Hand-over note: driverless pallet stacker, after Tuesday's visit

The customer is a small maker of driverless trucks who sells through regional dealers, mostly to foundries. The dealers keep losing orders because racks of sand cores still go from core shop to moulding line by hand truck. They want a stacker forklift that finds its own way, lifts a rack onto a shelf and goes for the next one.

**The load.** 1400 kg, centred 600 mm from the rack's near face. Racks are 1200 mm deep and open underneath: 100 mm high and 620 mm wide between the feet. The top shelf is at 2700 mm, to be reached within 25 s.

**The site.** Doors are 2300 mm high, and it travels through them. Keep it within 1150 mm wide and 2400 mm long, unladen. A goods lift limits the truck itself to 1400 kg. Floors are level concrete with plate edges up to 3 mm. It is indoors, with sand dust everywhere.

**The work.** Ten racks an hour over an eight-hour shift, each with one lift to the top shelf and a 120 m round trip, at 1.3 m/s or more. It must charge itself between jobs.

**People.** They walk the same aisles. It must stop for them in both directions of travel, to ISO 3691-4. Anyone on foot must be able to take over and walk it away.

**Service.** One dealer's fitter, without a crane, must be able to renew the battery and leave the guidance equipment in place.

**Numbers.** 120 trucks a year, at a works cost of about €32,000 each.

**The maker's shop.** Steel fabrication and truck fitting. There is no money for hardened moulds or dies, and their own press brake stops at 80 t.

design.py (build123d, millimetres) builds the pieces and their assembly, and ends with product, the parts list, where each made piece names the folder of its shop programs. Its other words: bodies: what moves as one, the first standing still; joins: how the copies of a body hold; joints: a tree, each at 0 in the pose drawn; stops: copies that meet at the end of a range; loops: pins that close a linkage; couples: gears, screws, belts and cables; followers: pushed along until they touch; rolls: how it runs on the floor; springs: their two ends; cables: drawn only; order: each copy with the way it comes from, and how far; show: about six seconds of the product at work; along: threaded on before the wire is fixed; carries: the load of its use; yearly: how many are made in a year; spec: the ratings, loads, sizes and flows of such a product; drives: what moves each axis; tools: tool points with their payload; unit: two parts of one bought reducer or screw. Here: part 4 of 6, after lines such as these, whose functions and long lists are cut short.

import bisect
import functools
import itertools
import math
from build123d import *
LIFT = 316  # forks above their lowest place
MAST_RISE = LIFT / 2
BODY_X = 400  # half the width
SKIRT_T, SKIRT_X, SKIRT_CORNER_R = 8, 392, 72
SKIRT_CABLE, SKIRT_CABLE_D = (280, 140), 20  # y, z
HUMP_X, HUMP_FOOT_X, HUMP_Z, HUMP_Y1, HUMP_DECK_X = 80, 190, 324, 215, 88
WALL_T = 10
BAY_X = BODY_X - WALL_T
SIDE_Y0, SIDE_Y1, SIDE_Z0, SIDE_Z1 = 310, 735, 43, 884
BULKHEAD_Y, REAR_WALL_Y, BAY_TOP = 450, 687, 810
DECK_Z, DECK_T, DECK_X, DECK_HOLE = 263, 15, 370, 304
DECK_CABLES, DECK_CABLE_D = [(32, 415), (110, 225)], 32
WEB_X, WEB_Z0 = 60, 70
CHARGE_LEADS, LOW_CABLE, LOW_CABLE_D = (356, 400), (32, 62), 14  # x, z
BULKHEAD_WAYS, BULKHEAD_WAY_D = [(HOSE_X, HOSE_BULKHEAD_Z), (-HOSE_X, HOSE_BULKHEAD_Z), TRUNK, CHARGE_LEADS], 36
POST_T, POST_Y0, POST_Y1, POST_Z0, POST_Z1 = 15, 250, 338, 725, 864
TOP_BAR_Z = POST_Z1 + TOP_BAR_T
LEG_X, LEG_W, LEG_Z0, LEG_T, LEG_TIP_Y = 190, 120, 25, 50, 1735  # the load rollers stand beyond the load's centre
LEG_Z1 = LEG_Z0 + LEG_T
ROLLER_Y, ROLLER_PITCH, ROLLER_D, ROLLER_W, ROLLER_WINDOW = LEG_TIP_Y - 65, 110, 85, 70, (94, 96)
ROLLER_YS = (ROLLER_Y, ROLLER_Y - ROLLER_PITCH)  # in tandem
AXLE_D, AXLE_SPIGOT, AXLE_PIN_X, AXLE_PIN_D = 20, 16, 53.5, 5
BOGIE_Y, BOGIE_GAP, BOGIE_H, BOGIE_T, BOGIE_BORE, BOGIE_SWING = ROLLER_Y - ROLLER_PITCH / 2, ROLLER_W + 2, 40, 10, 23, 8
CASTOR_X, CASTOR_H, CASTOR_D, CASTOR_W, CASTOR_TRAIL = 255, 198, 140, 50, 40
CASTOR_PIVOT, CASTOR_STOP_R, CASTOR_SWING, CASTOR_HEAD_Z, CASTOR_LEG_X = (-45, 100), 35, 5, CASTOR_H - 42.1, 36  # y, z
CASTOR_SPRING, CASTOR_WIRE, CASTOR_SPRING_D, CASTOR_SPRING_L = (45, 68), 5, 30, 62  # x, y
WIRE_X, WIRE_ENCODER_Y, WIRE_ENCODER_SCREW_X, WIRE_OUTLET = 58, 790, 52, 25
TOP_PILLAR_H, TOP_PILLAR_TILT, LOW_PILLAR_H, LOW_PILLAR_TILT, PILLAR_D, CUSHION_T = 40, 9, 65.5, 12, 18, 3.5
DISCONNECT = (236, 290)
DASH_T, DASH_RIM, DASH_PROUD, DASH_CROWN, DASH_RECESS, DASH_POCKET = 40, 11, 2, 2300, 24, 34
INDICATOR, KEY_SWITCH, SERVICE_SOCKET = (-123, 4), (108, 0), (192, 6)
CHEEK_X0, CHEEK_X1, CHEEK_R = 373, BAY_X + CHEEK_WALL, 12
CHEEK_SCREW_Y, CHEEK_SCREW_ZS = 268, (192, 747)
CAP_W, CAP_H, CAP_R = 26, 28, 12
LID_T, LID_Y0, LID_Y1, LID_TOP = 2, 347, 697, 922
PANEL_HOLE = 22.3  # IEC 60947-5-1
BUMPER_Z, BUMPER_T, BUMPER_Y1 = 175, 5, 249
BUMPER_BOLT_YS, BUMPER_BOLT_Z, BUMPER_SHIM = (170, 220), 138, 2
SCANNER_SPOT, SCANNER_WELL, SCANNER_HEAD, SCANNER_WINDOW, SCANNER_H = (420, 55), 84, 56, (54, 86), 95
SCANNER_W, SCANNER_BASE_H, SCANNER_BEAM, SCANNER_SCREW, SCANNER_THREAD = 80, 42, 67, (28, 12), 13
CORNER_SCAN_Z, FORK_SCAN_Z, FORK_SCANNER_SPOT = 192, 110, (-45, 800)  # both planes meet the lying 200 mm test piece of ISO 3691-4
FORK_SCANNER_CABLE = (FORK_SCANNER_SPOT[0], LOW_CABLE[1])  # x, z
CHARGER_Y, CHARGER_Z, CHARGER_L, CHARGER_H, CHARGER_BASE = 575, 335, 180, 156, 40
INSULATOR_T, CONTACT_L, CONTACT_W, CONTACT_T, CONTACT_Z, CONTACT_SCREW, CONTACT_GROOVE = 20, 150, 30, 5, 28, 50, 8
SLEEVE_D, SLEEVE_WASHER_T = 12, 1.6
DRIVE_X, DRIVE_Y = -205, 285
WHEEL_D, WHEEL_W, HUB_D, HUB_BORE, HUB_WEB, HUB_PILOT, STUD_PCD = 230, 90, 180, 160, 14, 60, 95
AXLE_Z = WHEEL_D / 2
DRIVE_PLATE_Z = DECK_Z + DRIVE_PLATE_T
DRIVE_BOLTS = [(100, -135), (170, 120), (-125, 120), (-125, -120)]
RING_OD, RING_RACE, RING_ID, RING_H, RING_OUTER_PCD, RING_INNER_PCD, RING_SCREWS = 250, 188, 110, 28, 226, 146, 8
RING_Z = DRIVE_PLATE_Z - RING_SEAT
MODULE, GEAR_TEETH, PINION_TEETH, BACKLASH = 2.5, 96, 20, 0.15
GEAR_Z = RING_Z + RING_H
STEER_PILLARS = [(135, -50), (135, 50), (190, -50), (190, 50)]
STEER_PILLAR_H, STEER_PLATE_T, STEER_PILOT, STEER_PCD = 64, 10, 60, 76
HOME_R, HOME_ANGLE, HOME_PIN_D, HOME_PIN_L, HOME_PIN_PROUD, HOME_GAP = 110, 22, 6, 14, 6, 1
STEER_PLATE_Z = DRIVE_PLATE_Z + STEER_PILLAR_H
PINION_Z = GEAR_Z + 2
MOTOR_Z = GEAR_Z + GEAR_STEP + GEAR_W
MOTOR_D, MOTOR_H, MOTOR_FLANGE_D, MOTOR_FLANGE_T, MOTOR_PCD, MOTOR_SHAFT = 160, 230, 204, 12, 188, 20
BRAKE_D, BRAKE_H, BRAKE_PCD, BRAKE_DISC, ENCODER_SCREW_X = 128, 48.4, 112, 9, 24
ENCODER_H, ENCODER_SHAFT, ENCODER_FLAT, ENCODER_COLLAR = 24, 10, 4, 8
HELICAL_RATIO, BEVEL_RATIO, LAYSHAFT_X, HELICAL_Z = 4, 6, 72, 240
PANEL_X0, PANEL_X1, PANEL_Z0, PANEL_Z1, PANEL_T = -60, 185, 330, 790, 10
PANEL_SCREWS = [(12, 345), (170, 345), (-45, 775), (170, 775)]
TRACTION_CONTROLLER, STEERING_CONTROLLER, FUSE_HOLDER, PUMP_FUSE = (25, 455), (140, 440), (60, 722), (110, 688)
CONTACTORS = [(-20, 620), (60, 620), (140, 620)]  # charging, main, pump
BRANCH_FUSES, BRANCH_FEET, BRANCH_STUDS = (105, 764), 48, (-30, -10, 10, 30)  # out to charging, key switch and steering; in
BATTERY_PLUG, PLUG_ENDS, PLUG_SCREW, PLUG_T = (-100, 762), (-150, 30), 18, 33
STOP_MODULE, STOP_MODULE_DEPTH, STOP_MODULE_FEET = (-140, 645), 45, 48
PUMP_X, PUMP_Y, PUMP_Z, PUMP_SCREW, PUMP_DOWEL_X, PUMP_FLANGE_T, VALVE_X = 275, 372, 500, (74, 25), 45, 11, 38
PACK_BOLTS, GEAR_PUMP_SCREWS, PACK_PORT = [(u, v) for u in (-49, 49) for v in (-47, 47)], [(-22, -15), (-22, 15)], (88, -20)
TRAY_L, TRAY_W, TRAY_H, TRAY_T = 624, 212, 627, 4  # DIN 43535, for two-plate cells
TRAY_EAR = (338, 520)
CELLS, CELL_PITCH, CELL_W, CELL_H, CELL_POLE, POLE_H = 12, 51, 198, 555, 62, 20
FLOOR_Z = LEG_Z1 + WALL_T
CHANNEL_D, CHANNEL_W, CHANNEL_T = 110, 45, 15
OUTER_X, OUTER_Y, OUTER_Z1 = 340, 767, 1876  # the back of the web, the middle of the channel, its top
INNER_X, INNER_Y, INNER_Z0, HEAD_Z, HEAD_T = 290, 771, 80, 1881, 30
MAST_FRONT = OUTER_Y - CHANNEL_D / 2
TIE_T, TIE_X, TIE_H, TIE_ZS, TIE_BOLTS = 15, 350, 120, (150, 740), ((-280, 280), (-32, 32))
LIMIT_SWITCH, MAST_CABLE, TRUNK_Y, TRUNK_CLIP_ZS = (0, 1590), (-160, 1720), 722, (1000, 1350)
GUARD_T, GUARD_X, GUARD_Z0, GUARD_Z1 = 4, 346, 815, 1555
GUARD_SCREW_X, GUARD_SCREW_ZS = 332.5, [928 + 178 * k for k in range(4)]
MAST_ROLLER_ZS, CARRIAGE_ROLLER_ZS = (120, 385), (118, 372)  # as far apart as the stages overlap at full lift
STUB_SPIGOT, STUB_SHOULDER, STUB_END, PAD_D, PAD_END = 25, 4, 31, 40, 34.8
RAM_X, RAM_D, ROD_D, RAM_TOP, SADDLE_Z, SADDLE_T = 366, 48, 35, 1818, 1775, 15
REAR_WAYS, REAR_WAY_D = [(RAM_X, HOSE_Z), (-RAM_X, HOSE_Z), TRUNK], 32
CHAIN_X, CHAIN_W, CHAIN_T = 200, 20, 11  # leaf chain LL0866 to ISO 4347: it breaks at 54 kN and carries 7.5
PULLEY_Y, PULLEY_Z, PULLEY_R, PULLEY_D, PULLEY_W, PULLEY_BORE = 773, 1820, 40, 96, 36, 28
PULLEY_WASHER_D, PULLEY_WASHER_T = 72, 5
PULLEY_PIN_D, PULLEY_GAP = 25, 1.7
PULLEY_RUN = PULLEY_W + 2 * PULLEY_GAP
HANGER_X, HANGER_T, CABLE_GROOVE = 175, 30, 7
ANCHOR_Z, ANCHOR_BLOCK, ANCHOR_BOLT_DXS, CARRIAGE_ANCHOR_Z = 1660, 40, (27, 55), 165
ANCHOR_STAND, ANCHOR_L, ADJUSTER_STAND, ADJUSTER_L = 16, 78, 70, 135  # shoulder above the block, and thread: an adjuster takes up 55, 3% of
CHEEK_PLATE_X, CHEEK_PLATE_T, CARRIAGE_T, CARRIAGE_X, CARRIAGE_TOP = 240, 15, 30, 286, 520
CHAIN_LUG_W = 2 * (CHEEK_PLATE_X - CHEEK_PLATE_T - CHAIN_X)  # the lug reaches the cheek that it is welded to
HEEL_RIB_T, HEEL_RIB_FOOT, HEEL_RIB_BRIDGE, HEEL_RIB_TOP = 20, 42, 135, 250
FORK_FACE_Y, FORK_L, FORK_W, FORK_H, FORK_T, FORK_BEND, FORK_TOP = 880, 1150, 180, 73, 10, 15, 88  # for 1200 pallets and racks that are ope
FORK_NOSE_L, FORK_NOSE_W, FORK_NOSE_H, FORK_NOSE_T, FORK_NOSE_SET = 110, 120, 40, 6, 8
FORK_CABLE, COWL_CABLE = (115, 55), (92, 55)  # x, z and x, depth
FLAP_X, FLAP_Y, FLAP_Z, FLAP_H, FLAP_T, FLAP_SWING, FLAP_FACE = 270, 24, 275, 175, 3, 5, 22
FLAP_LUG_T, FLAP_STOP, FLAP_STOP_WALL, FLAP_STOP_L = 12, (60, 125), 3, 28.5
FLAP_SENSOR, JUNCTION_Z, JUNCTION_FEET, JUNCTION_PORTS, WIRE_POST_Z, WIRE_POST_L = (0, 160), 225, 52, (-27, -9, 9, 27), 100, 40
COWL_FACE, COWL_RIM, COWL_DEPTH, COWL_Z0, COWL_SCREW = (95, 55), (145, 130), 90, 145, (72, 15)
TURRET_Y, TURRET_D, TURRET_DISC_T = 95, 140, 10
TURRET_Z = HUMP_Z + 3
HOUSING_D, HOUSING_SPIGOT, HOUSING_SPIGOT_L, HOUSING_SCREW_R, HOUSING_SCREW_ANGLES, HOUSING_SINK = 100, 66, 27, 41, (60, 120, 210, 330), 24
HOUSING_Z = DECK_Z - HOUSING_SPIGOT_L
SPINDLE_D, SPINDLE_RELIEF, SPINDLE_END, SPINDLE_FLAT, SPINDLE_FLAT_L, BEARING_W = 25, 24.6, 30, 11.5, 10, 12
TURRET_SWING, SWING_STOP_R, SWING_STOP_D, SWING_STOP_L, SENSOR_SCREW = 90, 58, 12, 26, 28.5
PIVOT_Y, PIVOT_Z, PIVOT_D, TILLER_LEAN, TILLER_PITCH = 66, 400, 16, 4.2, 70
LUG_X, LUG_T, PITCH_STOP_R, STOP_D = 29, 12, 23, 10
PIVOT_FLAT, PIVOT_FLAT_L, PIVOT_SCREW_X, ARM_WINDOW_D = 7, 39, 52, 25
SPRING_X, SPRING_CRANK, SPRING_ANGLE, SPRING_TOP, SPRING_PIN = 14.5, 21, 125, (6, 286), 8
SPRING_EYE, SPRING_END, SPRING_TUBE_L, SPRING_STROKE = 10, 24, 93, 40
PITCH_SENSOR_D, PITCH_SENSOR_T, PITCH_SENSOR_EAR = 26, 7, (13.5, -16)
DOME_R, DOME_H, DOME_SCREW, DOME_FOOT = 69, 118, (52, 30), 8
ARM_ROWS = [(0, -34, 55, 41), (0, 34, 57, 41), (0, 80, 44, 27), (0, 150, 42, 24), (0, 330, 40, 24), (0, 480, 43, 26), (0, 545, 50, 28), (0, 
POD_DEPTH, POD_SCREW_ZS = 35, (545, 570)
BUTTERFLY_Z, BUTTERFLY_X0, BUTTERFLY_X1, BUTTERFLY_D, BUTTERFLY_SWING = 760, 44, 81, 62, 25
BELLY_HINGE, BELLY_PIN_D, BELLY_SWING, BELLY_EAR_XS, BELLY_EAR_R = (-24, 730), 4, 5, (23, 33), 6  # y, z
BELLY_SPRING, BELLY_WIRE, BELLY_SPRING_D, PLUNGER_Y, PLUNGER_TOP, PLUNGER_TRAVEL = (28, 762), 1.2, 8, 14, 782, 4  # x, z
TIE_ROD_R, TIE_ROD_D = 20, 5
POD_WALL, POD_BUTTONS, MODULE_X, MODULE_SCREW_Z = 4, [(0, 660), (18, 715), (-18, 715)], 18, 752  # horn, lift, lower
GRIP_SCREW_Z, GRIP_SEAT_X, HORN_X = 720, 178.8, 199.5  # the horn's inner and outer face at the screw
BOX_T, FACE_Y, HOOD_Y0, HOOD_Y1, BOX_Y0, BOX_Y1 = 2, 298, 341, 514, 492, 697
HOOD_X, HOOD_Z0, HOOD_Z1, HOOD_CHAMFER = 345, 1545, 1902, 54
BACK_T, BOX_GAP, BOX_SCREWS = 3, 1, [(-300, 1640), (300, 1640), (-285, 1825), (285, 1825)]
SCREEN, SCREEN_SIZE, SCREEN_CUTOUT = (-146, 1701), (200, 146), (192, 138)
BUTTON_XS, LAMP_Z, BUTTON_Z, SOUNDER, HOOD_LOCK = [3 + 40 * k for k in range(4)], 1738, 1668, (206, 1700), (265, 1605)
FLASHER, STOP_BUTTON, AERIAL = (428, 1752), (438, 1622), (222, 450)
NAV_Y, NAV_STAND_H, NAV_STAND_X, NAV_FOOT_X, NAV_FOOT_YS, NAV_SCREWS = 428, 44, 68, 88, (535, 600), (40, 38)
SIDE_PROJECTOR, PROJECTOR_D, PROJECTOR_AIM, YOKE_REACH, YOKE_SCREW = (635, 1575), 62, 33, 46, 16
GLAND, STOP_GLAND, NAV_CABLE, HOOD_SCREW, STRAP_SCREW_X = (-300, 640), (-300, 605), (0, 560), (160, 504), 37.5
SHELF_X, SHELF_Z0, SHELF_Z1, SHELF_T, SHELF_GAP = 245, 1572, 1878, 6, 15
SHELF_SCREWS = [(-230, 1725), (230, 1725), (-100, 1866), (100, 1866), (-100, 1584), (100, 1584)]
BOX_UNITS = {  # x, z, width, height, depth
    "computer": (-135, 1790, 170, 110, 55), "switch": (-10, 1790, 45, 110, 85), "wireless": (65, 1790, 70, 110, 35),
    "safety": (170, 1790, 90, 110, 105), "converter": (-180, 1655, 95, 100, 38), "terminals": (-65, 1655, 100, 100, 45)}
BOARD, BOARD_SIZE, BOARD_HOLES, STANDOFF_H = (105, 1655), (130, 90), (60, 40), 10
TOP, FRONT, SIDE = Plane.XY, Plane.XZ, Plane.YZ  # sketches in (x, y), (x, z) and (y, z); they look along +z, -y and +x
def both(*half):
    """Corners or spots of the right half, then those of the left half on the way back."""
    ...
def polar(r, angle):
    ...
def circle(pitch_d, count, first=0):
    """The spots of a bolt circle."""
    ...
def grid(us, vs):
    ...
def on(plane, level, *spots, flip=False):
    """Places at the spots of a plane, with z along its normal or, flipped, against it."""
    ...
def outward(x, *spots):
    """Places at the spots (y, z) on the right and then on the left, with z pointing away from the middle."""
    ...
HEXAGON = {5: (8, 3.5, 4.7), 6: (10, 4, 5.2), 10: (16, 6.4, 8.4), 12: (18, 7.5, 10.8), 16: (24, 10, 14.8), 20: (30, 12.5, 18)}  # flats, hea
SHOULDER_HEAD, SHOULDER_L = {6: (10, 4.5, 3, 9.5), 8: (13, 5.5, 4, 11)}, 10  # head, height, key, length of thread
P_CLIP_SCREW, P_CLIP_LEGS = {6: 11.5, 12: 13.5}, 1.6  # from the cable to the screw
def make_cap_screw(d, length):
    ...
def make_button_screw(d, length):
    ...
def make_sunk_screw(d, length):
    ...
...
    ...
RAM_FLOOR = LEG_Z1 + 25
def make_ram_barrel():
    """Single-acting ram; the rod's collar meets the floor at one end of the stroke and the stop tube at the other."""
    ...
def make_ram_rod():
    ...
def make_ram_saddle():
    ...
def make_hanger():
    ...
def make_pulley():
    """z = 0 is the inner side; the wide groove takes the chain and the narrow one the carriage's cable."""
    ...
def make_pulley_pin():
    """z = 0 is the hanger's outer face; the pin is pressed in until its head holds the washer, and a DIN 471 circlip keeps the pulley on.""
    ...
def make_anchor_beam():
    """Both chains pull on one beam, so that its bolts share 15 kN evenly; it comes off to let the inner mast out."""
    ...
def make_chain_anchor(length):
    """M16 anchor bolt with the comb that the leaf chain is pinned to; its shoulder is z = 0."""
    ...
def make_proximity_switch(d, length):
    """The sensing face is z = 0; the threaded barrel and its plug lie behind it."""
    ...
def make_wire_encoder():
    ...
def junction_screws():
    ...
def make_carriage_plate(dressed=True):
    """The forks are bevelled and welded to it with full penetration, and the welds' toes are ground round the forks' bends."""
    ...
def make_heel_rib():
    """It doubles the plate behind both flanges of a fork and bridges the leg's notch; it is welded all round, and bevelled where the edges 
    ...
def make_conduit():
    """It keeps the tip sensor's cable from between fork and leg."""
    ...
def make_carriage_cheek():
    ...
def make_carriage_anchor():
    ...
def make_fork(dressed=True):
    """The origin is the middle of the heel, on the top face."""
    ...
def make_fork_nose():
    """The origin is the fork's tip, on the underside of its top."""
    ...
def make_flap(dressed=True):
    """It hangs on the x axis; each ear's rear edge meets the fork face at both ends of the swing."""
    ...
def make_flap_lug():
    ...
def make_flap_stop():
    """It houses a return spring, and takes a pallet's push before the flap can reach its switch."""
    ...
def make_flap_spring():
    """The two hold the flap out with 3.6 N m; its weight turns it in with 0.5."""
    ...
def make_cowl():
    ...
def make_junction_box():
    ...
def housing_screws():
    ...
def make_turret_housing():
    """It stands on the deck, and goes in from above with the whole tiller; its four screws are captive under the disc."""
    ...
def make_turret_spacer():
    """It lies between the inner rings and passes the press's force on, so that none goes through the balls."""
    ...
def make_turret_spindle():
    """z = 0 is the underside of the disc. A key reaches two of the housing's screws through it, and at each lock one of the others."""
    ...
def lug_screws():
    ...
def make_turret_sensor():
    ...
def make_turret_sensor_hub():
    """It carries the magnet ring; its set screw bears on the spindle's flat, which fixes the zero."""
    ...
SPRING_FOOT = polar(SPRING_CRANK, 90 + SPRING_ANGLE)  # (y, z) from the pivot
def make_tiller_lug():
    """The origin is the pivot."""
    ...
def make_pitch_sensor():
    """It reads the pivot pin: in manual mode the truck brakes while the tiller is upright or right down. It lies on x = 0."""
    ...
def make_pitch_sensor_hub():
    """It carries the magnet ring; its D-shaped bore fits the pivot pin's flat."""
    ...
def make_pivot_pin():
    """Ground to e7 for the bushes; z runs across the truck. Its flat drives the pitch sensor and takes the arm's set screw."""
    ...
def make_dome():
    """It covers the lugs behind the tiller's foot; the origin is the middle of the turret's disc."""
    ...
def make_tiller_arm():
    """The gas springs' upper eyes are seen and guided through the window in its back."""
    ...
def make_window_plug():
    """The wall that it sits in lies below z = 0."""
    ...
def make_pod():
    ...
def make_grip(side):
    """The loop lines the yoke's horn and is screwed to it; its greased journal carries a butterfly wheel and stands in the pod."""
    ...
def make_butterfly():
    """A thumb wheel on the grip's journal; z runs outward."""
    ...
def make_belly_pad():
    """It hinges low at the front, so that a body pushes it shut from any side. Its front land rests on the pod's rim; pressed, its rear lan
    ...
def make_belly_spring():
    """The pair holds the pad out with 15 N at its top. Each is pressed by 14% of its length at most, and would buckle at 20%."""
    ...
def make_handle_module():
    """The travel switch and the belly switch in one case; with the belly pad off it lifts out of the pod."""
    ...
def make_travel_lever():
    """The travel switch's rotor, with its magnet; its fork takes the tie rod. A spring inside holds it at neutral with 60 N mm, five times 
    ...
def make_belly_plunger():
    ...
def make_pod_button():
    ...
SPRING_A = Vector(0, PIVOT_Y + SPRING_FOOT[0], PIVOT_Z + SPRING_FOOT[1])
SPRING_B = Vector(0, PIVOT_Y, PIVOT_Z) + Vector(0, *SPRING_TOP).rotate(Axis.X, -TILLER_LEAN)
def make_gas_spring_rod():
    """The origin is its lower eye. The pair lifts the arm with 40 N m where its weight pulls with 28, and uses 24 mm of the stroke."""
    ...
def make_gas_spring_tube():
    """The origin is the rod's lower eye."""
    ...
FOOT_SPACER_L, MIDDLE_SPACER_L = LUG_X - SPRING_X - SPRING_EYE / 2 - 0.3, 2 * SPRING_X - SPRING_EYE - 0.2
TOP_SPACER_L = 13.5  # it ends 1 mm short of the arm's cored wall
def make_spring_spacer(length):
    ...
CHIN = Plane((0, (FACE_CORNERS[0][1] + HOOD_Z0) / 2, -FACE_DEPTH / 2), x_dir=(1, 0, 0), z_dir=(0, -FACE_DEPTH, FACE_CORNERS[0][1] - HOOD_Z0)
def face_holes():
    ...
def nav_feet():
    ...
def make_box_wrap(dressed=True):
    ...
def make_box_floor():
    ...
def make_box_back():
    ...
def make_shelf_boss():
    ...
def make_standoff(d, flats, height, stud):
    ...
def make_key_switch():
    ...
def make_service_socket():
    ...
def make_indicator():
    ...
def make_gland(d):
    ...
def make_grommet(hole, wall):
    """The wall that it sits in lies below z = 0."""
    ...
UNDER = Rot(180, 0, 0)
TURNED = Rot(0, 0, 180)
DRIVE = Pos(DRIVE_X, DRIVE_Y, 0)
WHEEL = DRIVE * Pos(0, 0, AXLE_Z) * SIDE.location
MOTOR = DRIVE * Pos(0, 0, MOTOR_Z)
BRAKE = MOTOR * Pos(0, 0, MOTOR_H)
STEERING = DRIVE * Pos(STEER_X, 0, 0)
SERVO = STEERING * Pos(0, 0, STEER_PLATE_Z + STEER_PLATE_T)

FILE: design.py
MESH = Rot(0, 0, 180 / PINION_TEETH)  # a gap of the pinion faces a tooth of the gear
CASTOR = Pos(CASTOR_X, DRIVE_Y, 0)
CASTOR_SPRINGS = [CASTOR * p for p in on(TOP, CASTOR_HEAD_Z - CASTOR_SPRING_L, *both(CASTOR_SPRING))]
LOAD_ROLLERS = [p for x in (LEG_X, -LEG_X) for p in on(SIDE, x, *grid(ROLLER_YS, [ROLLER_D / 2]))]
BOGIES = [p for x in (LEG_X, -LEG_X) for p in on(SIDE, x, (BOGIE_Y, ROLLER_D / 2))]
BOGIE_PLATES = [p * q for p in BOGIES for q in (Pos(0, 0, BOGIE_GAP / 2), Pos(0, 0, -BOGIE_GAP / 2) * UNDER)]
HOME = DRIVE * Pos(*polar(HOME_R, HOME_ANGLE), MOTOR_Z + HOME_PIN_PROUD)
ENCODER = BRAKE * Pos(0, 0, BRAKE_H)
PANEL = FRONT.offset(PANEL_T - BULKHEAD_Y)
BAY_FRONT = BULKHEAD_Y + WALL_T
PUMP = Pos(PUMP_X, PUMP_Y, PUMP_Z)
TRAY_Y = BAY_FRONT + TRAY_W / 2
TRAY_BOLTS = on(FRONT, -BAY_FRONT - TRAY_T, *both((TRAY_EAR[0], FLOOR_Z + TRAY_EAR[1])), flip=True)
POLE_Z = FLOOR_Z + TRAY_T + CELL_H + POLE_H
CELL_XS = [CELL_PITCH * (k - (CELLS - 1) / 2) for k in range(CELLS)]
LINKS = [(x + CELL_PITCH / 2, TRAY_Y + CELL_POLE * (-1) ** k) for k, x in enumerate(CELL_XS[:-1])]
END_POLES = both((CELL_XS[-1], TRAY_Y - CELL_POLE))
INNER = Pos(0, 0, MAST_RISE)
CARRIAGE = Pos(0, FORK_FACE_Y, LIFT)
FLAP = CARRIAGE * Pos(0, FLAP_Y, FLAP_Z)
FLAP_STOPS = [CARRIAGE * p for p in on(FRONT, 0, *both(FLAP_STOP), flip=True)]
FLAP_LUG_X = FLAP_X - FLAP_T - 1  # its outer face
COWL = CARRIAGE * Pos(0, -CARRIAGE_T - COWL_DEPTH, COWL_Z0) * FRONT.location
FORK_TIPS = [CARRIAGE * p for p in on(FRONT, -FORK_L, *both((LEG_X, FORK_TOP - FORK_T - FORK_NOSE_H / 2)), flip=True)]
MAST_ROLLERS = [INNER * p for p in outward(INNER_X, *grid([OUTER_Y], MAST_ROLLER_ZS))] + [Pos(0, 0, LIFT) * p for p in outward(CHEEK_PLATE_X, *grid([INNER_Y], CARRIAGE_ROLLER_ZS))]
PULLEYS = [INNER * p for p in outward(HANGER_X, (PULLEY_Y, PULLEY_Z))]
ANCHORS = on(TOP, ANCHOR_Z + ANCHOR_BLOCK, *both((CHAIN_X, PULLEY_Y - PULLEY_R))) + on(TOP, LIFT + CARRIAGE_ANCHOR_Z + ANCHOR_BLOCK, *both((CHAIN_X, PULLEY_Y + PULLEY_R)))
WIRE_POST = CARRIAGE * on(FRONT, CARRIAGE_T, (WIRE_X, WIRE_POST_Z))[0]
CARRIAGE_CLIP = ANCHORS[3] * on(SIDE, CHAIN_LUG_W / 2, (0, -ANCHOR_BLOCK / 2))[0]
TRUNK_CLIPS = on(SIDE, -OUTER_X, *grid([TRUNK_Y], TRUNK_CLIP_ZS), flip=True)
GUARD_SCREWS = on(FRONT, GUARD_T - MAST_FRONT, *grid((-GUARD_SCREW_X, GUARD_SCREW_X), GUARD_SCREW_ZS))
HOUSING = Pos(0, TURRET_Y, HOUSING_Z)
TURRET = Pos(0, TURRET_Y, TURRET_Z)
PIVOT = Pos(0, PIVOT_Y, PIVOT_Z)
TILLER = PIVOT * Rot(-TILLER_LEAN, 0, 0)
GAS_SPRINGS = [Plane(SPRING_A + (x, 0, 0), x_dir=(1, 0, 0), z_dir=SPRING_B - SPRING_A).location for x in (SPRING_X, -SPRING_X)]
SPRING_PINS = [PIVOT * Pos(0, *SPRING_FOOT), TILLER * Pos(0, *SPRING_TOP)]
BESIDE_EYES = outward(SPRING_X + SPRING_EYE / 2 + 0.1, (0, 0))
PITCH_SENSOR = PIVOT * Pos(LUG_X, 0, 0)
BELLY_SPRINGS = [TILLER * p for p in on(FRONT, POD_WALL - POD_DEPTH, *both(BELLY_SPRING))]
POD_BUTTON_PLACES = [TILLER * p for p in on(FRONT, -POD_DEPTH, *POD_BUTTONS, flip=True)]
CHARGER = Pos(BODY_X + CHARGER_BASE, CHARGER_Y, CHARGER_Z) * SIDE.location
CHARGE_TERMINALS = [CHARGER * p * Rot(0, 0, angle) for p, angle in zip(on(TOP, -SLEEVE_WASHER_T - HEXAGON[6][2], *contact_screws()[1:3], flip=True), (0, 180))]
CONTACT_TOP = INSULATOR_T - CONTACT_GROOVE + CONTACT_T
SCANNERS = [Pos(x, y, CORNER_SCAN_Z - SCANNER_BEAM) * Rot(0, 0, math.copysign(45, x)) for x, y in both(SCANNER_SPOT)]
FORK_SCANNER = Pos(*FORK_SCANNER_SPOT, FORK_SCAN_Z - SCANNER_BEAM) * TURNED  # it looks over the legs and under the raised forks
SCANNER_SCREWS = on(FRONT, -SCANNER_W / 2 - BUMPER_T, *both(SCANNER_SCREW), flip=True)
FACE = FRONT.offset(-FACE_Y)
SCREEN_PLACE = on(FACE, 0, SCREEN)[0]
BOX_INSET, BOX_BACK_Y = BOX_T + BOX_GAP, BOX_Y1 - BACK_T
HOOD_POST_L, COWL_POST_L = BOX_BACK_Y - FACE_Y - BOX_T, COWL_DEPTH - BOX_T
SHELF = FRONT.offset(SHELF_GAP + SHELF_T - BOX_BACK_Y)
BOARD_PLACE = on(SHELF, STANDOFF_H, BOARD)[0]
UNITS = {name: on(SHELF, 0, (x, z))[0] for name, (x, z, *_) in BOX_UNITS.items()}
BOX_TOP = HOOD_Z1 - BOX_T
NAV = Pos(0, NAV_Y, BOX_TOP + NAV_STAND_H)
YOKES = [FACE.location * CHIN.location, *outward(HOOD_X - BOX_INSET, SIDE_PROJECTOR)]
PROJECTORS = [p * Pos(0, 0, YOKE_REACH) * Rot(tilt, 0, 0) for p, tilt in zip(YOKES, (45 - PROJECTOR_AIM, 90 - PROJECTOR_AIM, PROJECTOR_AIM - 90))]
LAMPS, BUTTONS = on(FACE, 0, *grid(BUTTON_XS, [LAMP_Z])), on(FACE, 0, *grid(BUTTON_XS, [BUTTON_Z]))
HOOD_DEVICES = on(FACE, 0, *face_holes()) + outward(HOOD_X, FLASHER) + outward(HOOD_X, STOP_BUTTON) + on(TOP, HOOD_Z1, *both(AERIAL))
DASH_DEVICES = on(DASH, DASH_PROUD - DASH_RECESS, INDICATOR) + on(DASH, DASH_PROUD - DASH_POCKET, KEY_SWITCH, SERVICE_SOCKET)


def make_panel_nut():
    return make_nut(22, 27, 5)


if __name__ == "__main__":
    assembly = Compound(children=[
        Pos(0, BULKHEAD_Y, 0) * make_bulkhead(),  # Bulkhead-1
        *[p * make_leg() for p in on(TOP, ROLLER_D / 2, *both((LEG_X, ROLLER_Y)))],  # Leg
        Pos(0, 0, FLOOR_Z) * make_bay_floor(),  # Bay floor-1
        Pos(0, REAR_WALL_Y, 0) * make_rear_wall(),  # Rear wall-1
        *[p * Pos(RAM_X, 0, 0) * make_sill() for p in (Pos(0, OUTER_Y, LEG_Z0 + LEG_T / 2), Pos(0, OUTER_Y, LEG_Z0 + LEG_T / 2) * TURNED)],  # Sill
        Pos(0, WIRE_ENCODER_Y, LEG_Z0 + WALL_T) * make_cross_tie(),  # Cross tie-1
        FORK_SCANNER * make_scanner_seat(),  # Fork scanner seat-1
        Pos(BODY_X - WALL_T / 2, 0, 0) * make_side_plate(True),  # Right side plate-1
        Pos(WALL_T / 2 - BODY_X, 0, 0) * make_side_plate(False),  # Left side plate-1
        Pos(0, 0, DECK_Z) * make_deck(),  # Deck-1
        Pos(WEB_X, 0, 0) * make_web(),  # Web-1
        CASTOR * Pos(0, 0, CASTOR_H) * make_castor_seat(),  # Castor seat-1
        make_skirt(),  # Skirt-1
        Pos(0, 0, HUMP_Z) * make_hump_deck(),  # Hump deck-1
        *[p * make_cheek_post() for p in on(TOP, 0, *both((BAY_X - POST_T / 2, 0)))],  # Cheek post
        *[p * make_cheek_tab() for p in on(TOP, 0, *both((BAY_X - POST_T / 2, 0)))],  # Cheek tab
        *[p * make_pillar(LOW_PILLAR_H, 5, LOW_PILLAR_TILT) for p in LOW_PILLARS],  # Low pillar
        Pos(0, 0, HUMP_Z) * make_notch_guard(),  # Notch guard-1
        *[p * make_grommet(DECK_CABLE_D, DECK_T) for p in on(TOP, DECK_Z, *DECK_CABLES)],  # Deck grommet
        *[p * make_grommet(BULKHEAD_WAY_D, WALL_T) for p in on(FRONT, -BULKHEAD_Y, *BULKHEAD_WAYS)],  # Bulkhead grommet
        *[p * make_grommet(LOW_CABLE_D, WALL_T) for p in on(FRONT, -BULKHEAD_Y, LOW_CABLE, FORK_SCANNER_CABLE)],  # Low grommet
        Pos(0, BULKHEAD_Y, 0) * make_slot_edging(),  # Slot edging-1
        *[p * make_grommet(REAR_WAY_D, WALL_T) for p in on(FRONT, -REAR_WALL_Y, *REAR_WAYS)],  # Rear grommet
        *[p * make_grommet(SKIRT_CABLE_D, SKIRT_T) for p in outward(SKIRT_X, SKIRT_CABLE)],  # Skirt grommet
        *[p * make_load_roller() for p in LOAD_ROLLERS],  # Load roller
        *[p * make_roller_bearings() for p in LOAD_ROLLERS],  # Load roller bearing
        *[p * make_roller_axle() for p in LOAD_ROLLERS],  # Roller axle
        *[p * make_bogie_plate() for p in BOGIE_PLATES],  # Bogie plate
        *[p * make_ring(AXLE_D, BOGIE_BORE, BOGIE_T) for p in BOGIE_PLATES],  # Bogie bush
        *[p * make_bogie_pin() for p in BOGIES],  # Bogie pin

        *[p * make_dowel(AXLE_PIN_D, 45) for p in on(TOP, LEG_Z1 - 45, *grid((AXLE_PIN_X + LEG_X, AXLE_PIN_X - LEG_X), [BOGIE_Y]))],  # Axle pin
        CASTOR * make_castor_plate(),  # Castor plate-1
        CASTOR * make_castor_fork(),  # Castor fork-1
        CASTOR * make_castor_arm(),  # Castor arm-1
        *[p * make_castor_spring() for p in CASTOR_SPRINGS],  # Castor spring
        CASTOR * on(SIDE, 0, (CASTOR_TRAIL, CASTOR_D / 2))[0] * make_castor_wheel(),  # Castor wheel-1
        *[CASTOR * p * make_hex_bolt(10, 25) for p in on(TOP, CASTOR_H - 8, *castor_bolts(), flip=True)],  # Castor bolt

        Pos(0, 0, BUMPER_Z) * make_bumper_plate(),  # Bumper plate-1
        Pos(0, 0, BUMPER_Z) * make_bumper_rim(),  # Bumper rim-1
        *[p * make_bumper_lug() for p in on(TOP, 0, *both((SKIRT_X + BUMPER_SHIM + WALL_T / 2, 0)))],  # Bumper lug
        *[p * make_scanner_seat() for p in SCANNERS],  # Scanner seat
        Pos(0, 0, BUMPER_Z) * make_contact_edge(),  # Contact edge-1
        *[p * make_safety_scanner() for p in SCANNERS],  # Obstacle scanner
        *[p * q * make_hex_bolt(5, 16) for p in (*SCANNERS, FORK_SCANNER) for q in SCANNER_SCREWS],  # Scanner screw
        *[p * make_ring(10.5, 20, BUMPER_SHIM) for p in outward(SKIRT_X, *grid(BUMPER_BOLT_YS, [BUMPER_BOLT_Z]))],  # Bumper shim
        *[p * UNDER * make_hex_bolt(10, 20) for p in outward(SKIRT_X - SKIRT_T, *grid(BUMPER_BOLT_YS, [BUMPER_BOLT_Z]))],  # Bumper bolt
        *[CHARGER * p * make_charger_spacer() for p in on(TOP, -CHARGER_BASE, *charger_screws())],  # Charger spacer
        CHARGER * make_charger_base(),  # Charger base-1
        CHARGER * make_insulator(),  # Charger insulator-1
        *[CHARGER * p * make_contact_plate() for p in on(TOP, CONTACT_TOP, (0, CONTACT_Z), (0, -CONTACT_Z))],  # Contact plate
        *[CHARGER * p * make_sunk_screw(6, 35) for p in on(TOP, CONTACT_TOP, *contact_screws())],  # Contact screw
        *[CHARGER * p * make_contact_sleeve() for p in on(TOP, 0, *contact_screws())],  # Contact sleeve
        *[CHARGER * p * make_ring(6.4, 18, SLEEVE_WASHER_T) for p in on(TOP, 0, *contact_screws(), flip=True)],  # Contact washer
        *[CHARGER * p * make_nut(6) for p in on(TOP, -SLEEVE_WASHER_T, *contact_screws(), flip=True)],  # Contact nut
        *[p * make_ring_terminal() for p in CHARGE_TERMINALS],  # Ring terminal
        *[p * Pos(0, 0, 2) * make_nut(6) for p in CHARGE_TERMINALS],  # Terminal nut
        *[CHARGER * p * make_ring(6.4, 18, 1.6) for p in on(TOP, INSULATOR_T - 8, *charger_screws())],  # Charger washer
        *[CHARGER * p * make_cap_screw(6, 60) for p in on(TOP, INSULATOR_T - 8 + 1.6, *charger_screws())],  # Charger screw

        DRIVE * Pos(0, 0, DRIVE_PLATE_Z) * make_drive_plate(),  # Drive plate-1
        DRIVE * Pos(0, 0, RING_Z) * make_ring_outer(),  # Slewing ring outer-1
        DRIVE * Pos(0, 0, RING_Z) * make_ring_inner(),  # Slewing ring inner-1
        *[DRIVE * p * make_cap_screw(8, 35) for p in on(TOP, GEAR_Z - 9, *ring_spots(RING_OUTER_PCD))],  # Ring screw
        DRIVE * Pos(0, 0, GEAR_Z) * make_steering_gear(),  # Steering gear-1
        HOME * UNDER * make_dowel(HOME_PIN_D, HOME_PIN_L),  # Home pin-1
        *[DRIVE * p * make_cap_screw(10, 60) for p in on(TOP, MOTOR_Z - 11, *ring_spots(RING_INNER_PCD))],  # Gear screw
        DRIVE * make_gearbox_case(),  # Gearbox case-1
        DRIVE * make_gearbox_input(),  # Gearbox input-1
        DRIVE * Pos(LAYSHAFT_X, 0, 0) * make_gearbox_layshaft(),  # Gearbox layshaft-1
        DRIVE * make_gearbox_output(),  # Gearbox output-1
        *[DRIVE * Pos(LAYSHAFT_X, 0, z) * make_layshaft_bearing() for z in (AXLE_Z + 76, HELICAL_Z - 19)],  # Layshaft bearing
        *[WHEEL * Pos(0, 0, x) * make_output_bearing() for x in (40, 104)],  # Output bearing
        WHEEL * Pos(0, 0, 34) * make_output_seal(),  # Output seal-1
        WHEEL * make_wheel_hub(),  # Wheel hub-1
        WHEEL * make_tyre(),  # Tyre-1
        *[WHEEL * p * make_nut(12) for p in on(TOP, 0, *circle(STUD_PCD, 5), flip=True)],  # Wheel nut
        MOTOR * make_motor_housing(),  # Motor housing-1
        MOTOR * make_motor_stator(),  # Motor stator-1
        MOTOR * make_motor_rotor(),  # Motor rotor-1
        *[MOTOR * Pos(0, 0, z) * make_motor_bearing() for z in (4, MOTOR_H - 19)],  # Motor bearing
        *[DRIVE * Pos(0, 0, z) * make_key(20) for z in (RING_Z - 9, MOTOR_Z + MOTOR_H)],  # Motor key
        *[MOTOR * p * make_cap_screw(8, 25) for p in on(TOP, MOTOR_FLANGE_T, *circle(MOTOR_PCD, 4, 45))],  # Motor screw
        BRAKE * make_brake_body(),  # Brake body-1
        BRAKE * make_brake_rotor(),  # Brake rotor-1
        *[BRAKE * p * make_cap_screw(6, 60) for p in on(TOP, BRAKE_H, *circle(BRAKE_PCD, 3, 60))],  # Brake screw
        ENCODER * make_motor_encoder(),  # Motor encoder-1
        ENCODER * make_encoder_hub(),  # Encoder hub-1
        ENCODER * on(FRONT, -ENCODER_FLAT - 6, (0, ENCODER_H + ENCODER_COLLAR / 2), flip=True)[0] * make_set_screw(3, 6),  # Encoder set screw-1
        *[BRAKE * p * make_cap_screw(4, 10) for p in on(TOP, BRAKE_H + 3, *both((ENCODER_SCREW_X, 0)))],  # Encoder screw
        *[DRIVE * p * make_steering_pillar() for p in on(TOP, DRIVE_PLATE_Z, *STEER_PILLARS)],  # Steering pillar
        STEERING * Pos(0, 0, STEER_PLATE_Z) * make_steering_plate(),  # Steering plate-1
        *[DRIVE * p * make_cap_screw(8, 90) for p in on(TOP, STEER_PLATE_Z + STEER_PLATE_T, *STEER_PILLARS)],  # Pillar screw
        HOME * Pos(0, 0, HOME_GAP) * UNDER * make_proximity_switch(8, 30),  # Home switch-1
        DRIVE * Pos(*polar(HOME_R, HOME_ANGLE), STEER_PLATE_Z + STEER_PLATE_T) * make_nut(8, 13, 4),  # Home switch nut-1
        SERVO * make_steering_motor(),  # Steering motor-1
        SERVO * MESH * make_steering_output(),  # Steering output-1
        *[STEERING * p * make_cap_screw(6, 20) for p in on(TOP, STEER_PLATE_Z, *circle(STEER_PCD, 4, 45), flip=True)],  # Servo screw
        STEERING * Pos(0, 0, PINION_Z) * MESH * make_pinion(),  # Pinion-1
        STEERING * Pos(0, 0, PINION_Z + 4.5) * MESH * make_key(20),  # Pinion key-1
        STEERING * Pos(0, 0, PINION_Z) * UNDER * make_ring(6.4, 25, 1.5),  # Pinion washer-1
        STEERING * Pos(0, 0, PINION_Z - 1.5) * UNDER * make_cap_screw(6, 16),  # Pinion screw-1
        *[DRIVE * p * make_hex_bolt(12, 35) for p in on(TOP, DRIVE_PLATE_Z, *DRIVE_BOLTS)],  # Drive bolt

        Pos(0, BULKHEAD_Y, 0) * make_power_panel(),  # Power panel-1
        *[p * make_ring(6.4, 12, 1.6) for p in on(PANEL, 0, *PANEL_SCREWS)],  # Panel washer
        *[p * make_cap_screw(6, 20) for p in on(PANEL, 1.6, *PANEL_SCREWS)],  # Panel screw
        on(PANEL, 0, TRACTION_CONTROLLER)[0] * make_traction_controller(),  # Traction controller-1
        on(PANEL, 0, STEERING_CONTROLLER)[0] * make_steering_controller(),  # Steering controller-1
        *[p * make_contactor() for p in on(PANEL, 0, *CONTACTORS[::2])],  # Contactor
        on(PANEL, 0, CONTACTORS[1])[0] * make_contactor(76, 10),  # Main contactor-1
        on(PANEL, 0, FUSE_HOLDER)[0] * make_fuse_holder(),  # Main fuse-1
        on(PANEL, 0, PUMP_FUSE)[0] * make_fuse_holder(),  # Pump fuse-1
        on(PANEL, 0, BRANCH_FUSES)[0] * make_branch_fuses(),  # Branch fuses-1
        *[p * make_ring(5.3, 10, 1) for p in on(PANEL, 6, *panel_feet())],  # Controller washer
        *[p * make_cap_screw(5, 16) for p in on(PANEL, 7, *panel_feet())],  # Controller screw
        on(FRONT, -BULKHEAD_Y, BATTERY_PLUG)[0] * make_battery_plug(),  # Battery plug-1
        *[p * make_cap_screw(5, 40) for p in on(FRONT, PLUG_T - BULKHEAD_Y, *plug_screws())],  # Plug screw
        on(FRONT, -BULKHEAD_Y, STOP_MODULE)[0] * make_stop_module(),  # Stop module-1
        *[p * make_cap_screw(5, 12) for p in on(FRONT, 4 - BULKHEAD_Y, *stop_module_screws())],  # Stop module screw
        *[p * make_dowel(8, 24) for p in on(FRONT, -BAY_FRONT, *pump_dowels())],  # Pump dowel
        PUMP * make_valve_block(),  # Valve block-1
        PUMP * make_pump_motor(),  # Pump motor-1
        PUMP * make_pump_armature(),  # Pump armature-1
        PUMP * make_pump_coupling(),  # Pump coupling-1
        PUMP * make_pump_shaft(),  # Pump shaft-1
        PUMP * make_gear_pump(),  # Gear pump-1
        PUMP * make_oil_tank(),  # Oil tank-1
        *[PUMP * p * make_cap_screw(8, 85) for p in on(TOP, -96, *GEAR_PUMP_SCREWS, flip=True)],  # Gear pump screw
        *[PUMP * p * make_cap_screw(6, 70) for p in on(TOP, 36, *PACK_BOLTS)],  # Power pack screw
        *[p * make_cap_screw(10, 20) for p in on(FRONT, PUMP_FLANGE_T - BULKHEAD_Y, *pump_screws())],  # Pump screw
        Pos(0, BAY_FRONT, FLOOR_Z) * make_tray_side(True),  # Tray front-1
        Pos(0, BAY_FRONT + TRAY_W - TRAY_T, FLOOR_Z) * make_tray_side(False),  # Tray back-1
        *[p * make_tray_end() for p in on(TOP, FLOOR_Z, *both(((TRAY_L - TRAY_T) / 2, TRAY_Y)))],  # Tray end
        Pos(0, TRAY_Y, FLOOR_Z) * make_tray_bottom(),  # Tray bottom-1
        *[p * make_cell() for p in on(TOP, FLOOR_Z + TRAY_T, *grid(CELL_XS, [TRAY_Y]))],  # Cell
        *[p * make_cell_link() for p in on(TOP, POLE_Z, *LINKS)],  # Cell link
        *[p * make_battery_lug() for p in on(TOP, POLE_Z, *END_POLES)],  # Battery lug
        *[p * make_cap_screw(10, 25) for p in on(TOP, POLE_Z + 8, *grid(CELL_XS, (TRAY_Y - CELL_POLE, TRAY_Y + CELL_POLE)))],  # Pole bolt
        *[p * make_ring(10.5, 20, 2) for p in TRAY_BOLTS],  # Tray washer
        *[p * Pos(0, 0, 2) * make_hex_bolt(10, 16) for p in TRAY_BOLTS],  # Tray bolt

        Pos(OUTER_X, OUTER_Y, 0) * make_outer_channel(1),  # Right outer channel-1
        Pos(-OUTER_X, OUTER_Y, 0) * make_outer_channel(-1),  # Left outer channel-1
        *[Pos(0, MAST_FRONT, z) * make_mast_tie() for z in TIE_ZS],  # Mast tie
        Pos(0, MAST_FRONT, 0) * make_top_tie(),  # Top tie-1
        *[p * make_hex_bolt(12, 25) for p in on(FRONT, -REAR_WALL_Y, *[(x, z + dz) for z in TIE_ZS for x, dz in grid(*TIE_BOLTS)])],  # Mast bolt
        *[p * make_ram_barrel() for p in on(TOP, 0, *both((RAM_X, OUTER_Y)))],  # Ram barrel
        *[p * make_ram_rod() for p in on(TOP, RAM_FLOOR + MAST_RISE, *both((RAM_X, OUTER_Y)))],  # Ram rod
        *[p * make_hex_bolt(10, 45) for p in on(TOP, LEG_Z0, *both((RAM_X, OUTER_Y)), flip=True)],  # Ram bolt
        *[p * Pos(RAM_X, 0, 0) * make_ram_saddle() for p in (Pos(0, OUTER_Y, SADDLE_Z), Pos(0, OUTER_Y, SADDLE_Z) * TURNED)],  # Ram saddle
        *[p * make_cap_screw(6, 25) for p in outward(OUTER_X + 12, *[(OUTER_Y + y, SADDLE_Z) for y in saddle_ys()])],  # Saddle screw
        *[p * make_p_clip(12) for p in TRUNK_CLIPS],  # Trunk clip
        *[p * Pos(P_CLIP_SCREW[12], 0, P_CLIP_LEGS) * make_cap_screw(5, 10) for p in TRUNK_CLIPS],  # Trunk clip screw
        on(FRONT, TIE_T - MAST_FRONT, MAST_CABLE)[0] * make_grommet(20, TIE_T),  # Tie grommet-1
        Pos(0, MAST_FRONT, 0) * make_guard(),  # Mast guard-1
        *[p * make_ring(6.4, 18, 1.6) for p in GUARD_SCREWS],  # Guard washer
        *[p * Pos(0, 0, 1.6) * make_button_screw(6, 16) for p in GUARD_SCREWS],  # Guard screw
        FORK_SCANNER * make_safety_scanner(),  # Fork safety scanner-1
        Pos(WIRE_X, WIRE_ENCODER_Y, LEG_Z0 + WALL_T) * make_wire_encoder(),  # Height encoder-1
        *[p * make_cap_screw(5, 12) for p in on(TOP, LEG_Z0 + WALL_T + 4, *grid(wire_encoder_screws(), [WIRE_ENCODER_Y]))],  # Height encoder screw
        on(FRONT, -MAST_FRONT - 5, LIMIT_SWITCH, flip=True)[0] * make_proximity_switch(12, 60),  # Lift limit switch-1
        *[p * make_nut(12, 17, 4) for p in on(FRONT, TIE_T - MAST_FRONT, LIMIT_SWITCH) + on(FRONT, -MAST_FRONT, LIMIT_SWITCH, flip=True)],  # Limit switch nut
        INNER * Pos(INNER_X, INNER_Y, 0) * make_inner_channel(1),  # Right inner channel-1
        INNER * Pos(-INNER_X, INNER_Y, 0) * make_inner_channel(-1),  # Left inner channel-1
        INNER * Pos(0, OUTER_Y, HEAD_Z) * make_head_plate(),  # Head plate-1
        INNER * Pos(0, INNER_Y - CHANNEL_D / 2 + CHANNEL_T - 1, 0) * make_inner_tie(),  # Inner tie-1
        *[INNER * p * make_hanger() for p in on(TOP, PULLEY_Z, *both((HANGER_X - HANGER_T / 2, PULLEY_Y)))],  # Pulley hanger
        *[INNER * p * make_cap_screw(12, 40) for p in on(TOP, HEAD_Z + HEAD_T - 13, *both((RAM_X, OUTER_Y)))],  # Rod screw
        *[p * make_roller_stub() for p in MAST_ROLLERS],  # Roller stub
        *[p * make_mast_roller_inner() for p in MAST_ROLLERS],  # Mast roller inner
        *[p * make_mast_roller() for p in MAST_ROLLERS],  # Mast roller
        *[p * Pos(0, 0, STUB_END) * make_pad_shim() for p in MAST_ROLLERS],  # Pad shim
        *[p * make_side_pad() for p in MAST_ROLLERS],  # Side pad
        *[p * make_pulley_pin() for p in PULLEYS],  # Pulley pin
        *[p * Pos(0, 0, -HANGER_T) * UNDER * make_ring(PULLEY_PIN_D + 1, PULLEY_WASHER_D, PULLEY_WASHER_T) for p in PULLEYS],  # Pulley washer
        *[p * Pos(0, 0, PULLEY_GAP) * make_pulley() for p in PULLEYS],  # Chain pulley
        *[p * q * make_flanged_bush(PULLEY_PIN_D, PULLEY_BORE, 16.5, 35, 1.5) for p in PULLEYS for q in (Pos(0, 0, PULLEY_GAP + PULLEY_W), Pos(0, 0, PULLEY_GAP) * UNDER)],  # Pulley bush
        *[p * Pos(0, 0, PULLEY_RUN) * make_circlip() for p in PULLEYS],  # Pulley circlip
        Pos(0, PULLEY_Y - PULLEY_R, ANCHOR_Z + ANCHOR_BLOCK / 2) * make_anchor_beam(),  # Anchor beam-1
        *[p * make_hex_bolt(12, 35) for p in on(FRONT, TIE_T - MAST_FRONT, *anchor_bolts())],  # Anchor beam bolt
        *[p * Pos(0, 0, ANCHOR_STAND) * make_chain_anchor(ANCHOR_L) for p in ANCHORS[:2]],  # Chain anchor
        *[p * Pos(0, 0, ADJUSTER_STAND) * make_chain_anchor(ADJUSTER_L) for p in ANCHORS[2:]],  # Chain adjuster
        *[p * make_nut(16) for p in ANCHORS],  # Anchor lock nut
        *[p * Pos(0, 0, -ANCHOR_BLOCK) * UNDER * make_nut(16) for p in ANCHORS],  # Anchor nut

        CARRIAGE * make_carriage_plate(),  # Carriage plate-1
        *[CARRIAGE * p * make_carriage_cheek() for p in on(TOP, 0, *both((CHEEK_PLATE_X - CHEEK_PLATE_T / 2, 0)))],  # Carriage cheek
        *[CARRIAGE * Pos(0, -CARRIAGE_T - HEEL_RIB_T / 2) * p * make_heel_rib() for p in (Pos(), TURNED)],  # Heel rib
        *[p * Pos(0, 0, -ANCHOR_BLOCK) * make_carriage_anchor() for p in ANCHORS[2:]],  # Chain lug
        *[CARRIAGE * p * make_fork() for p in on(TOP, FORK_TOP, *both((LEG_X, 0)))],  # Fork
        *[CARRIAGE * p * make_fork_nose() for p in on(TOP, FORK_TOP - FORK_T, *both((LEG_X, FORK_L)))],  # Fork nose
        *[CARRIAGE * p * make_conduit() for p in on(FRONT, CARRIAGE_T + HEEL_RIB_T, *both(FORK_CABLE), flip=True)],  # Fork conduit
        *[p * make_flap_stop() for p in FLAP_STOPS],  # Flap stop
        *[p * make_flap_spring() for p in FLAP_STOPS],  # Flap spring
        *[FLAP * p * make_flap_lug() for p in on(TOP, 0, *both((FLAP_LUG_X - FLAP_LUG_T / 2, 0)))],  # Flap lug
        *[CARRIAGE * p * make_pillar(COWL_POST_L) for p in on(FRONT, CARRIAGE_T, *both((COWL_SCREW[0], COWL_Z0 + COWL_SCREW[1])))],  # Cowl post
        FLAP * make_flap(),  # Load flap-1
        *[FLAP * p * make_shoulder_screw(8, 6) for p in outward(FLAP_LUG_X, (0, 0))],  # Flap screw
        CARRIAGE * on(FRONT, -30, FLAP_SENSOR, flip=True)[0] * make_proximity_switch(12, 70),  # Flap switch-1
        *[CARRIAGE * p * make_nut(12, 17, 4) for p in on(FRONT, CARRIAGE_T, FLAP_SENSOR) + on(FRONT, 0, FLAP_SENSOR, flip=True)],  # Flap switch nut
        *[p * Pos(0, 0, -1) * make_proximity_switch(18, 50) for p in FORK_TIPS],  # Fork tip sensor
        *[p * Pos(0, 0, -FORK_NOSE_SET) * make_nut(18, 24, 4) for p in FORK_TIPS],  # Tip front nut
        *[p * Pos(0, 0, -FORK_NOSE_SET - FORK_NOSE_T) * UNDER * make_nut(18, 24, 4) for p in FORK_TIPS],  # Tip rear nut
        CARRIAGE * on(FRONT, CARRIAGE_T, (0, JUNCTION_Z))[0] * make_junction_box(),  # Sensor junction-1
        *[CARRIAGE * p * make_cap_screw(5, 16) for p in on(FRONT, CARRIAGE_T + 6, *junction_screws())],  # Junction screw
        WIRE_POST * make_standoff(4, 7, WIRE_POST_L, 8),  # Wire post-1
        WIRE_POST * Pos(0, 0, WIRE_POST_L) * make_ring(4.3, 12, 1),  # Wire washer-1
        WIRE_POST * Pos(0, 0, WIRE_POST_L + 1) * make_cap_screw(4, 8),  # Wire screw-1
        CARRIAGE_CLIP * make_p_clip(6),  # Carriage clip-1
        CARRIAGE_CLIP * Pos(P_CLIP_SCREW[6], 0, P_CLIP_LEGS) * make_cap_screw(5, 10),  # Carriage clip screw-1
        COWL * make_cowl(),  # Sensor cowl-1
        *[COWL * p * make_grommet(18, BOX_T) for p in on(FRONT, 0, *both((COWL_CABLE[0], -COWL_CABLE[1])))],  # Cowl grommet
        *[COWL * p * make_button_screw(6, 16) for p in on(TOP, 0, *both(COWL_SCREW))],  # Cowl screw

        HOUSING * make_turret_housing(),  # Turret housing-1
        *[p * make_cap_screw(8, 50) for p in on(TOP, HUMP_Z - HOUSING_SINK, *[(x, TURRET_Y + y) for x, y in housing_screws()])],  # Housing screw

        *[Pos(0, TURRET_Y, z) * make_ring(32.1, 47, BEARING_W) for z in (HUMP_Z - BEARING_W, HOUSING_Z)],  # Turret bearing outer
        *[Pos(0, TURRET_Y, z) * make_ring(SPINDLE_D, 32, BEARING_W) for z in (HUMP_Z - BEARING_W, HOUSING_Z)],  # Turret bearing inner
        TURRET * make_turret_spindle(),  # Turret spindle-1
        HOUSING * Pos(0, 0, BEARING_W) * make_turret_spacer(),  # Turret spacer-1
        HOUSING * UNDER * make_circlip(),  # Turret circlip-1
        HOUSING * make_turret_sensor(),  # Turret sensor-1
        HOUSING * make_turret_sensor_hub(),  # Turret sensor hub-1
        HOUSING * on(SIDE, SPINDLE_FLAT + 8, (0, 5 - SPINDLE_END))[0] * make_set_screw(4, 8),  # Turret set screw-1
        *[HOUSING * p * make_cap_screw(3, 10) for p in on(TOP, -3, *both((SENSOR_SCREW, 0)), flip=True)],  # Turret sensor screw
        TURRET * Pos(0, SWING_STOP_R, TURRET_DISC_T - SWING_STOP_L) * make_dowel(SWING_STOP_D, SWING_STOP_L),  # Swing stop pin-1
        *[PIVOT * p * make_tiller_lug() for p in on(TOP, 0, *both((LUG_X + LUG_T / 2, 0)))],  # Tiller lug
        *[TURRET * p * make_sunk_screw(6, 25) for p in on(TOP, 0, *lug_screws(), flip=True)],  # Lug screw
        *[PIVOT * p * make_flanged_bush(PIVOT_D, PIVOT_D + 2, LUG_T, 24, 1) for p in outward(LUG_X + LUG_T, (0, 0))],  # Pivot bush
        PITCH_SENSOR * make_pitch_sensor(),  # Pitch sensor-1
        TILLER * Pos(LUG_X, 0, 0) * make_pitch_sensor_hub(),  # Pitch sensor hub-1
        PITCH_SENSOR * on(SIDE, -3, PITCH_SENSOR_EAR, flip=True)[0] * make_cap_screw(4, 12),  # Pitch sensor screw-1
        *[p * on(SIDE, -40)[0] * make_dowel(SPRING_PIN, 80) for p in SPRING_PINS],  # Spring pin
        *[SPRING_PINS[0] * p * make_spring_spacer(FOOT_SPACER_L) for p in BESIDE_EYES],  # Foot spacer
        *[SPRING_PINS[1] * p * make_spring_spacer(TOP_SPACER_L) for p in BESIDE_EYES],  # Top spacer
        *[p * on(SIDE, -MIDDLE_SPACER_L / 2)[0] * make_spring_spacer(MIDDLE_SPACER_L) for p in SPRING_PINS],  # Middle spacer
        *[p * make_gas_spring_rod() for p in GAS_SPRINGS],  # Gas spring rod
        *[p * make_gas_spring_tube() for p in GAS_SPRINGS],  # Gas spring tube
        TURRET * Pos(0, 0, TURRET_DISC_T) * make_dome(),  # Dome-1
        *[TURRET * p * make_cap_screw(4, 16) for p in on(TOP, TURRET_DISC_T + DOME_FOOT, *both(DOME_SCREW))],  # Dome screw
        TILLER * make_tiller_arm(),  # Tiller arm-1
        TILLER * SIDE.location * make_pivot_pin(),  # Pivot pin-1
        TILLER * on(FRONT, PIVOT_FLAT + 20, (PIVOT_SCREW_X, 0))[0] * make_set_screw(6, 20),  # Pivot set screw-1
        TILLER * on(FRONT, -ARM_ROWS[4][3], (0, SPRING_TOP[1]), flip=True)[0] * make_window_plug(),  # Window plug-1
        TILLER * on(SIDE, -55, (PITCH_STOP_R, 0))[0] * make_dowel(STOP_D, 110),  # Pitch stop pin-1
        TILLER * make_pod(),  # Pod-1
        *[TILLER * p * make_tapping_screw(19) for p in on(FRONT, -25, *grid([0], POD_SCREW_ZS), flip=True)],  # Pod screw
        TILLER * make_grip(1),  # Right grip-1
        TILLER * make_grip(-1),  # Left grip-1
        *[TILLER * p * make_insert(5, 10) for p in outward(GRIP_SEAT_X, (0, GRIP_SCREW_Z))],  # Grip insert
        *[TILLER * p * make_sunk_screw(5, 30) for p in outward(HORN_X, (0, GRIP_SCREW_Z))],  # Grip screw
        *[p * make_pod_button() for p in POD_BUTTON_PLACES],  # Pod button
        *[p * Pos(0, 0, -POD_WALL) * UNDER * make_nut(12, 14, 3) for p in POD_BUTTON_PLACES],  # Pod button nut
        *[TILLER * p * make_butterfly() for p in outward(BUTTERFLY_X0, (0, BUTTERFLY_Z))],  # Butterfly
        TILLER * on(SIDE, -50, (0, BUTTERFLY_Z - TIE_ROD_R))[0] * make_dowel(TIE_ROD_D, 100),  # Tie rod-1
        TILLER * make_handle_module(),  # Handle module-1
        TILLER * make_travel_lever(),  # Travel lever-1
        TILLER * Pos(0, PLUNGER_Y, 0) * make_belly_plunger(),  # Belly plunger-1
        TILLER * on(FRONT, POD_DEPTH, (0, MODULE_SCREW_Z))[0] * make_sunk_screw(4, 12),  # Module screw-1
        TILLER * make_belly_pad(),  # Belly pad-1
        TILLER * on(SIDE, -40, BELLY_HINGE)[0] * make_dowel(BELLY_PIN_D, 80),  # Belly pin-1
        *[p * make_belly_spring() for p in BELLY_SPRINGS],  # Belly spring

        Pos(0, 0, POST_Z1) * make_top_bar(),  # Top bar-1
        *[p * make_pillar(TOP_PILLAR_H, 5, TOP_PILLAR_TILT) for p in TOP_PILLARS],  # Top pillar
        *[p * make_cap_screw(5, 16) for p in on(TOP, TOP_BAR_Z, *top_bar_screws())],  # Top bar screw
        Pos(*DISCONNECT, POST_Z1) * make_disconnect(),  # Disconnect switch-1
        Pos(*DISCONNECT, TOP_BAR_Z) * make_panel_nut(),  # Disconnect nut-1
        Pos(*DISCONNECT, POST_Z1 + 56) * make_disconnect_knob(),  # Disconnect knob-1
        make_front_cover(),  # Front cover-1
        *[p * make_ring(6.4, 14, CUSHION_T) for p in COVER_SEATS],  # Cover cushion
        *[p * Pos(0, 0, SHOULDER_L - CUSHION_T) * make_ring(6.4, 14, CUSHION_T) for p in COVER_SEATS],  # Cover washer
        *[p * make_shoulder_screw(6, 5) for p in COVER_SEATS],  # Cover screw
        DASH.location * make_dash(),  # Dash-1
        DASH_DEVICES[0] * make_indicator(),  # Battery indicator-1
        DASH_DEVICES[1] * make_key_switch(),  # Key switch-1
        DASH_DEVICES[2] * make_service_socket(),  # Service socket-1
        *[p * make_panel_nut() for p in on(DASH, DASH_PROUD - DASH_T, INDICATOR, KEY_SWITCH, SERVICE_SOCKET, flip=True)],  # Dash nut
        make_cheek(1),  # Right cheek-1
        make_cheek(-1),  # Left cheek-1
        *[p * make_ring(6.4, 12, 1.6) for p in outward(CHEEK_X1, *grid([CHEEK_SCREW_Y], CHEEK_SCREW_ZS))],  # Cheek washer
        *[p * make_button_screw(6, 16) for p in outward(CHEEK_X1 + 1.6, *grid([CHEEK_SCREW_Y], CHEEK_SCREW_ZS))],  # Cheek screw
        *[p * make_side_cap() for p in on(TOP, SIDE_Z1, *both((BODY_X - CAP_W / 2, (SIDE_Y0 + SIDE_Y1) / 2)))],  # Side cap
        *[Pos(0, BULKHEAD_Y + WALL_T / 2, 0) * p * make_lid_seal() for p in (Pos(), TURNED)],  # Lid seal
        make_lid(),  # Battery lid-1
        Pos(0, LID_Y0, BAY_TOP + LID_T) * make_lid_end(),  # Lid end-1
        *[p * make_button_screw(5, 12) for p in on(TOP, BAY_TOP + LID_T, *lid_screws())],  # Lid screw

        Pos(0, BOX_Y1, 0) * make_box_back(),  # Box back-1
        make_box_wrap(),  # Box wrap-1
        Pos(0, 0, HOOD_Z0 + BOX_INSET) * make_box_floor(),  # Box floor-1
        *[p * make_shelf_boss() for p in on(FRONT, -BOX_BACK_Y, *SHELF_SCREWS)],  # Shelf boss
        *[p * make_pillar(HOOD_POST_L, 8) for p in on(FRONT, -BOX_BACK_Y, *both(HOOD_LOCK))],  # Hood post
        *[p * make_clinch_nut(5) for p in on(TOP, BOX_TOP - BOX_T, *both(HOOD_SCREW), *nav_feet(), flip=True)],  # Box clinch nut
        Pos(*NAV_CABLE, BOX_TOP) * make_grommet(PANEL_HOLE, BOX_T),  # Box grommet-1
        *[p * make_cap_screw(8, 16) for p in on(FRONT, -BOX_BACK_Y, *BOX_SCREWS)],  # Box screw
        Pos(*GLAND, HOOD_Z0 + BOX_INSET) * UNDER * make_gland(20),  # Trunk gland-1
        Pos(*GLAND, HOOD_Z0 + BOX_INSET + BOX_T) * make_nut(20, 26, 6),  # Gland nut-1
        Pos(*STOP_GLAND, HOOD_Z0 + BOX_INSET) * UNDER * make_gland(16),  # Stop gland-1
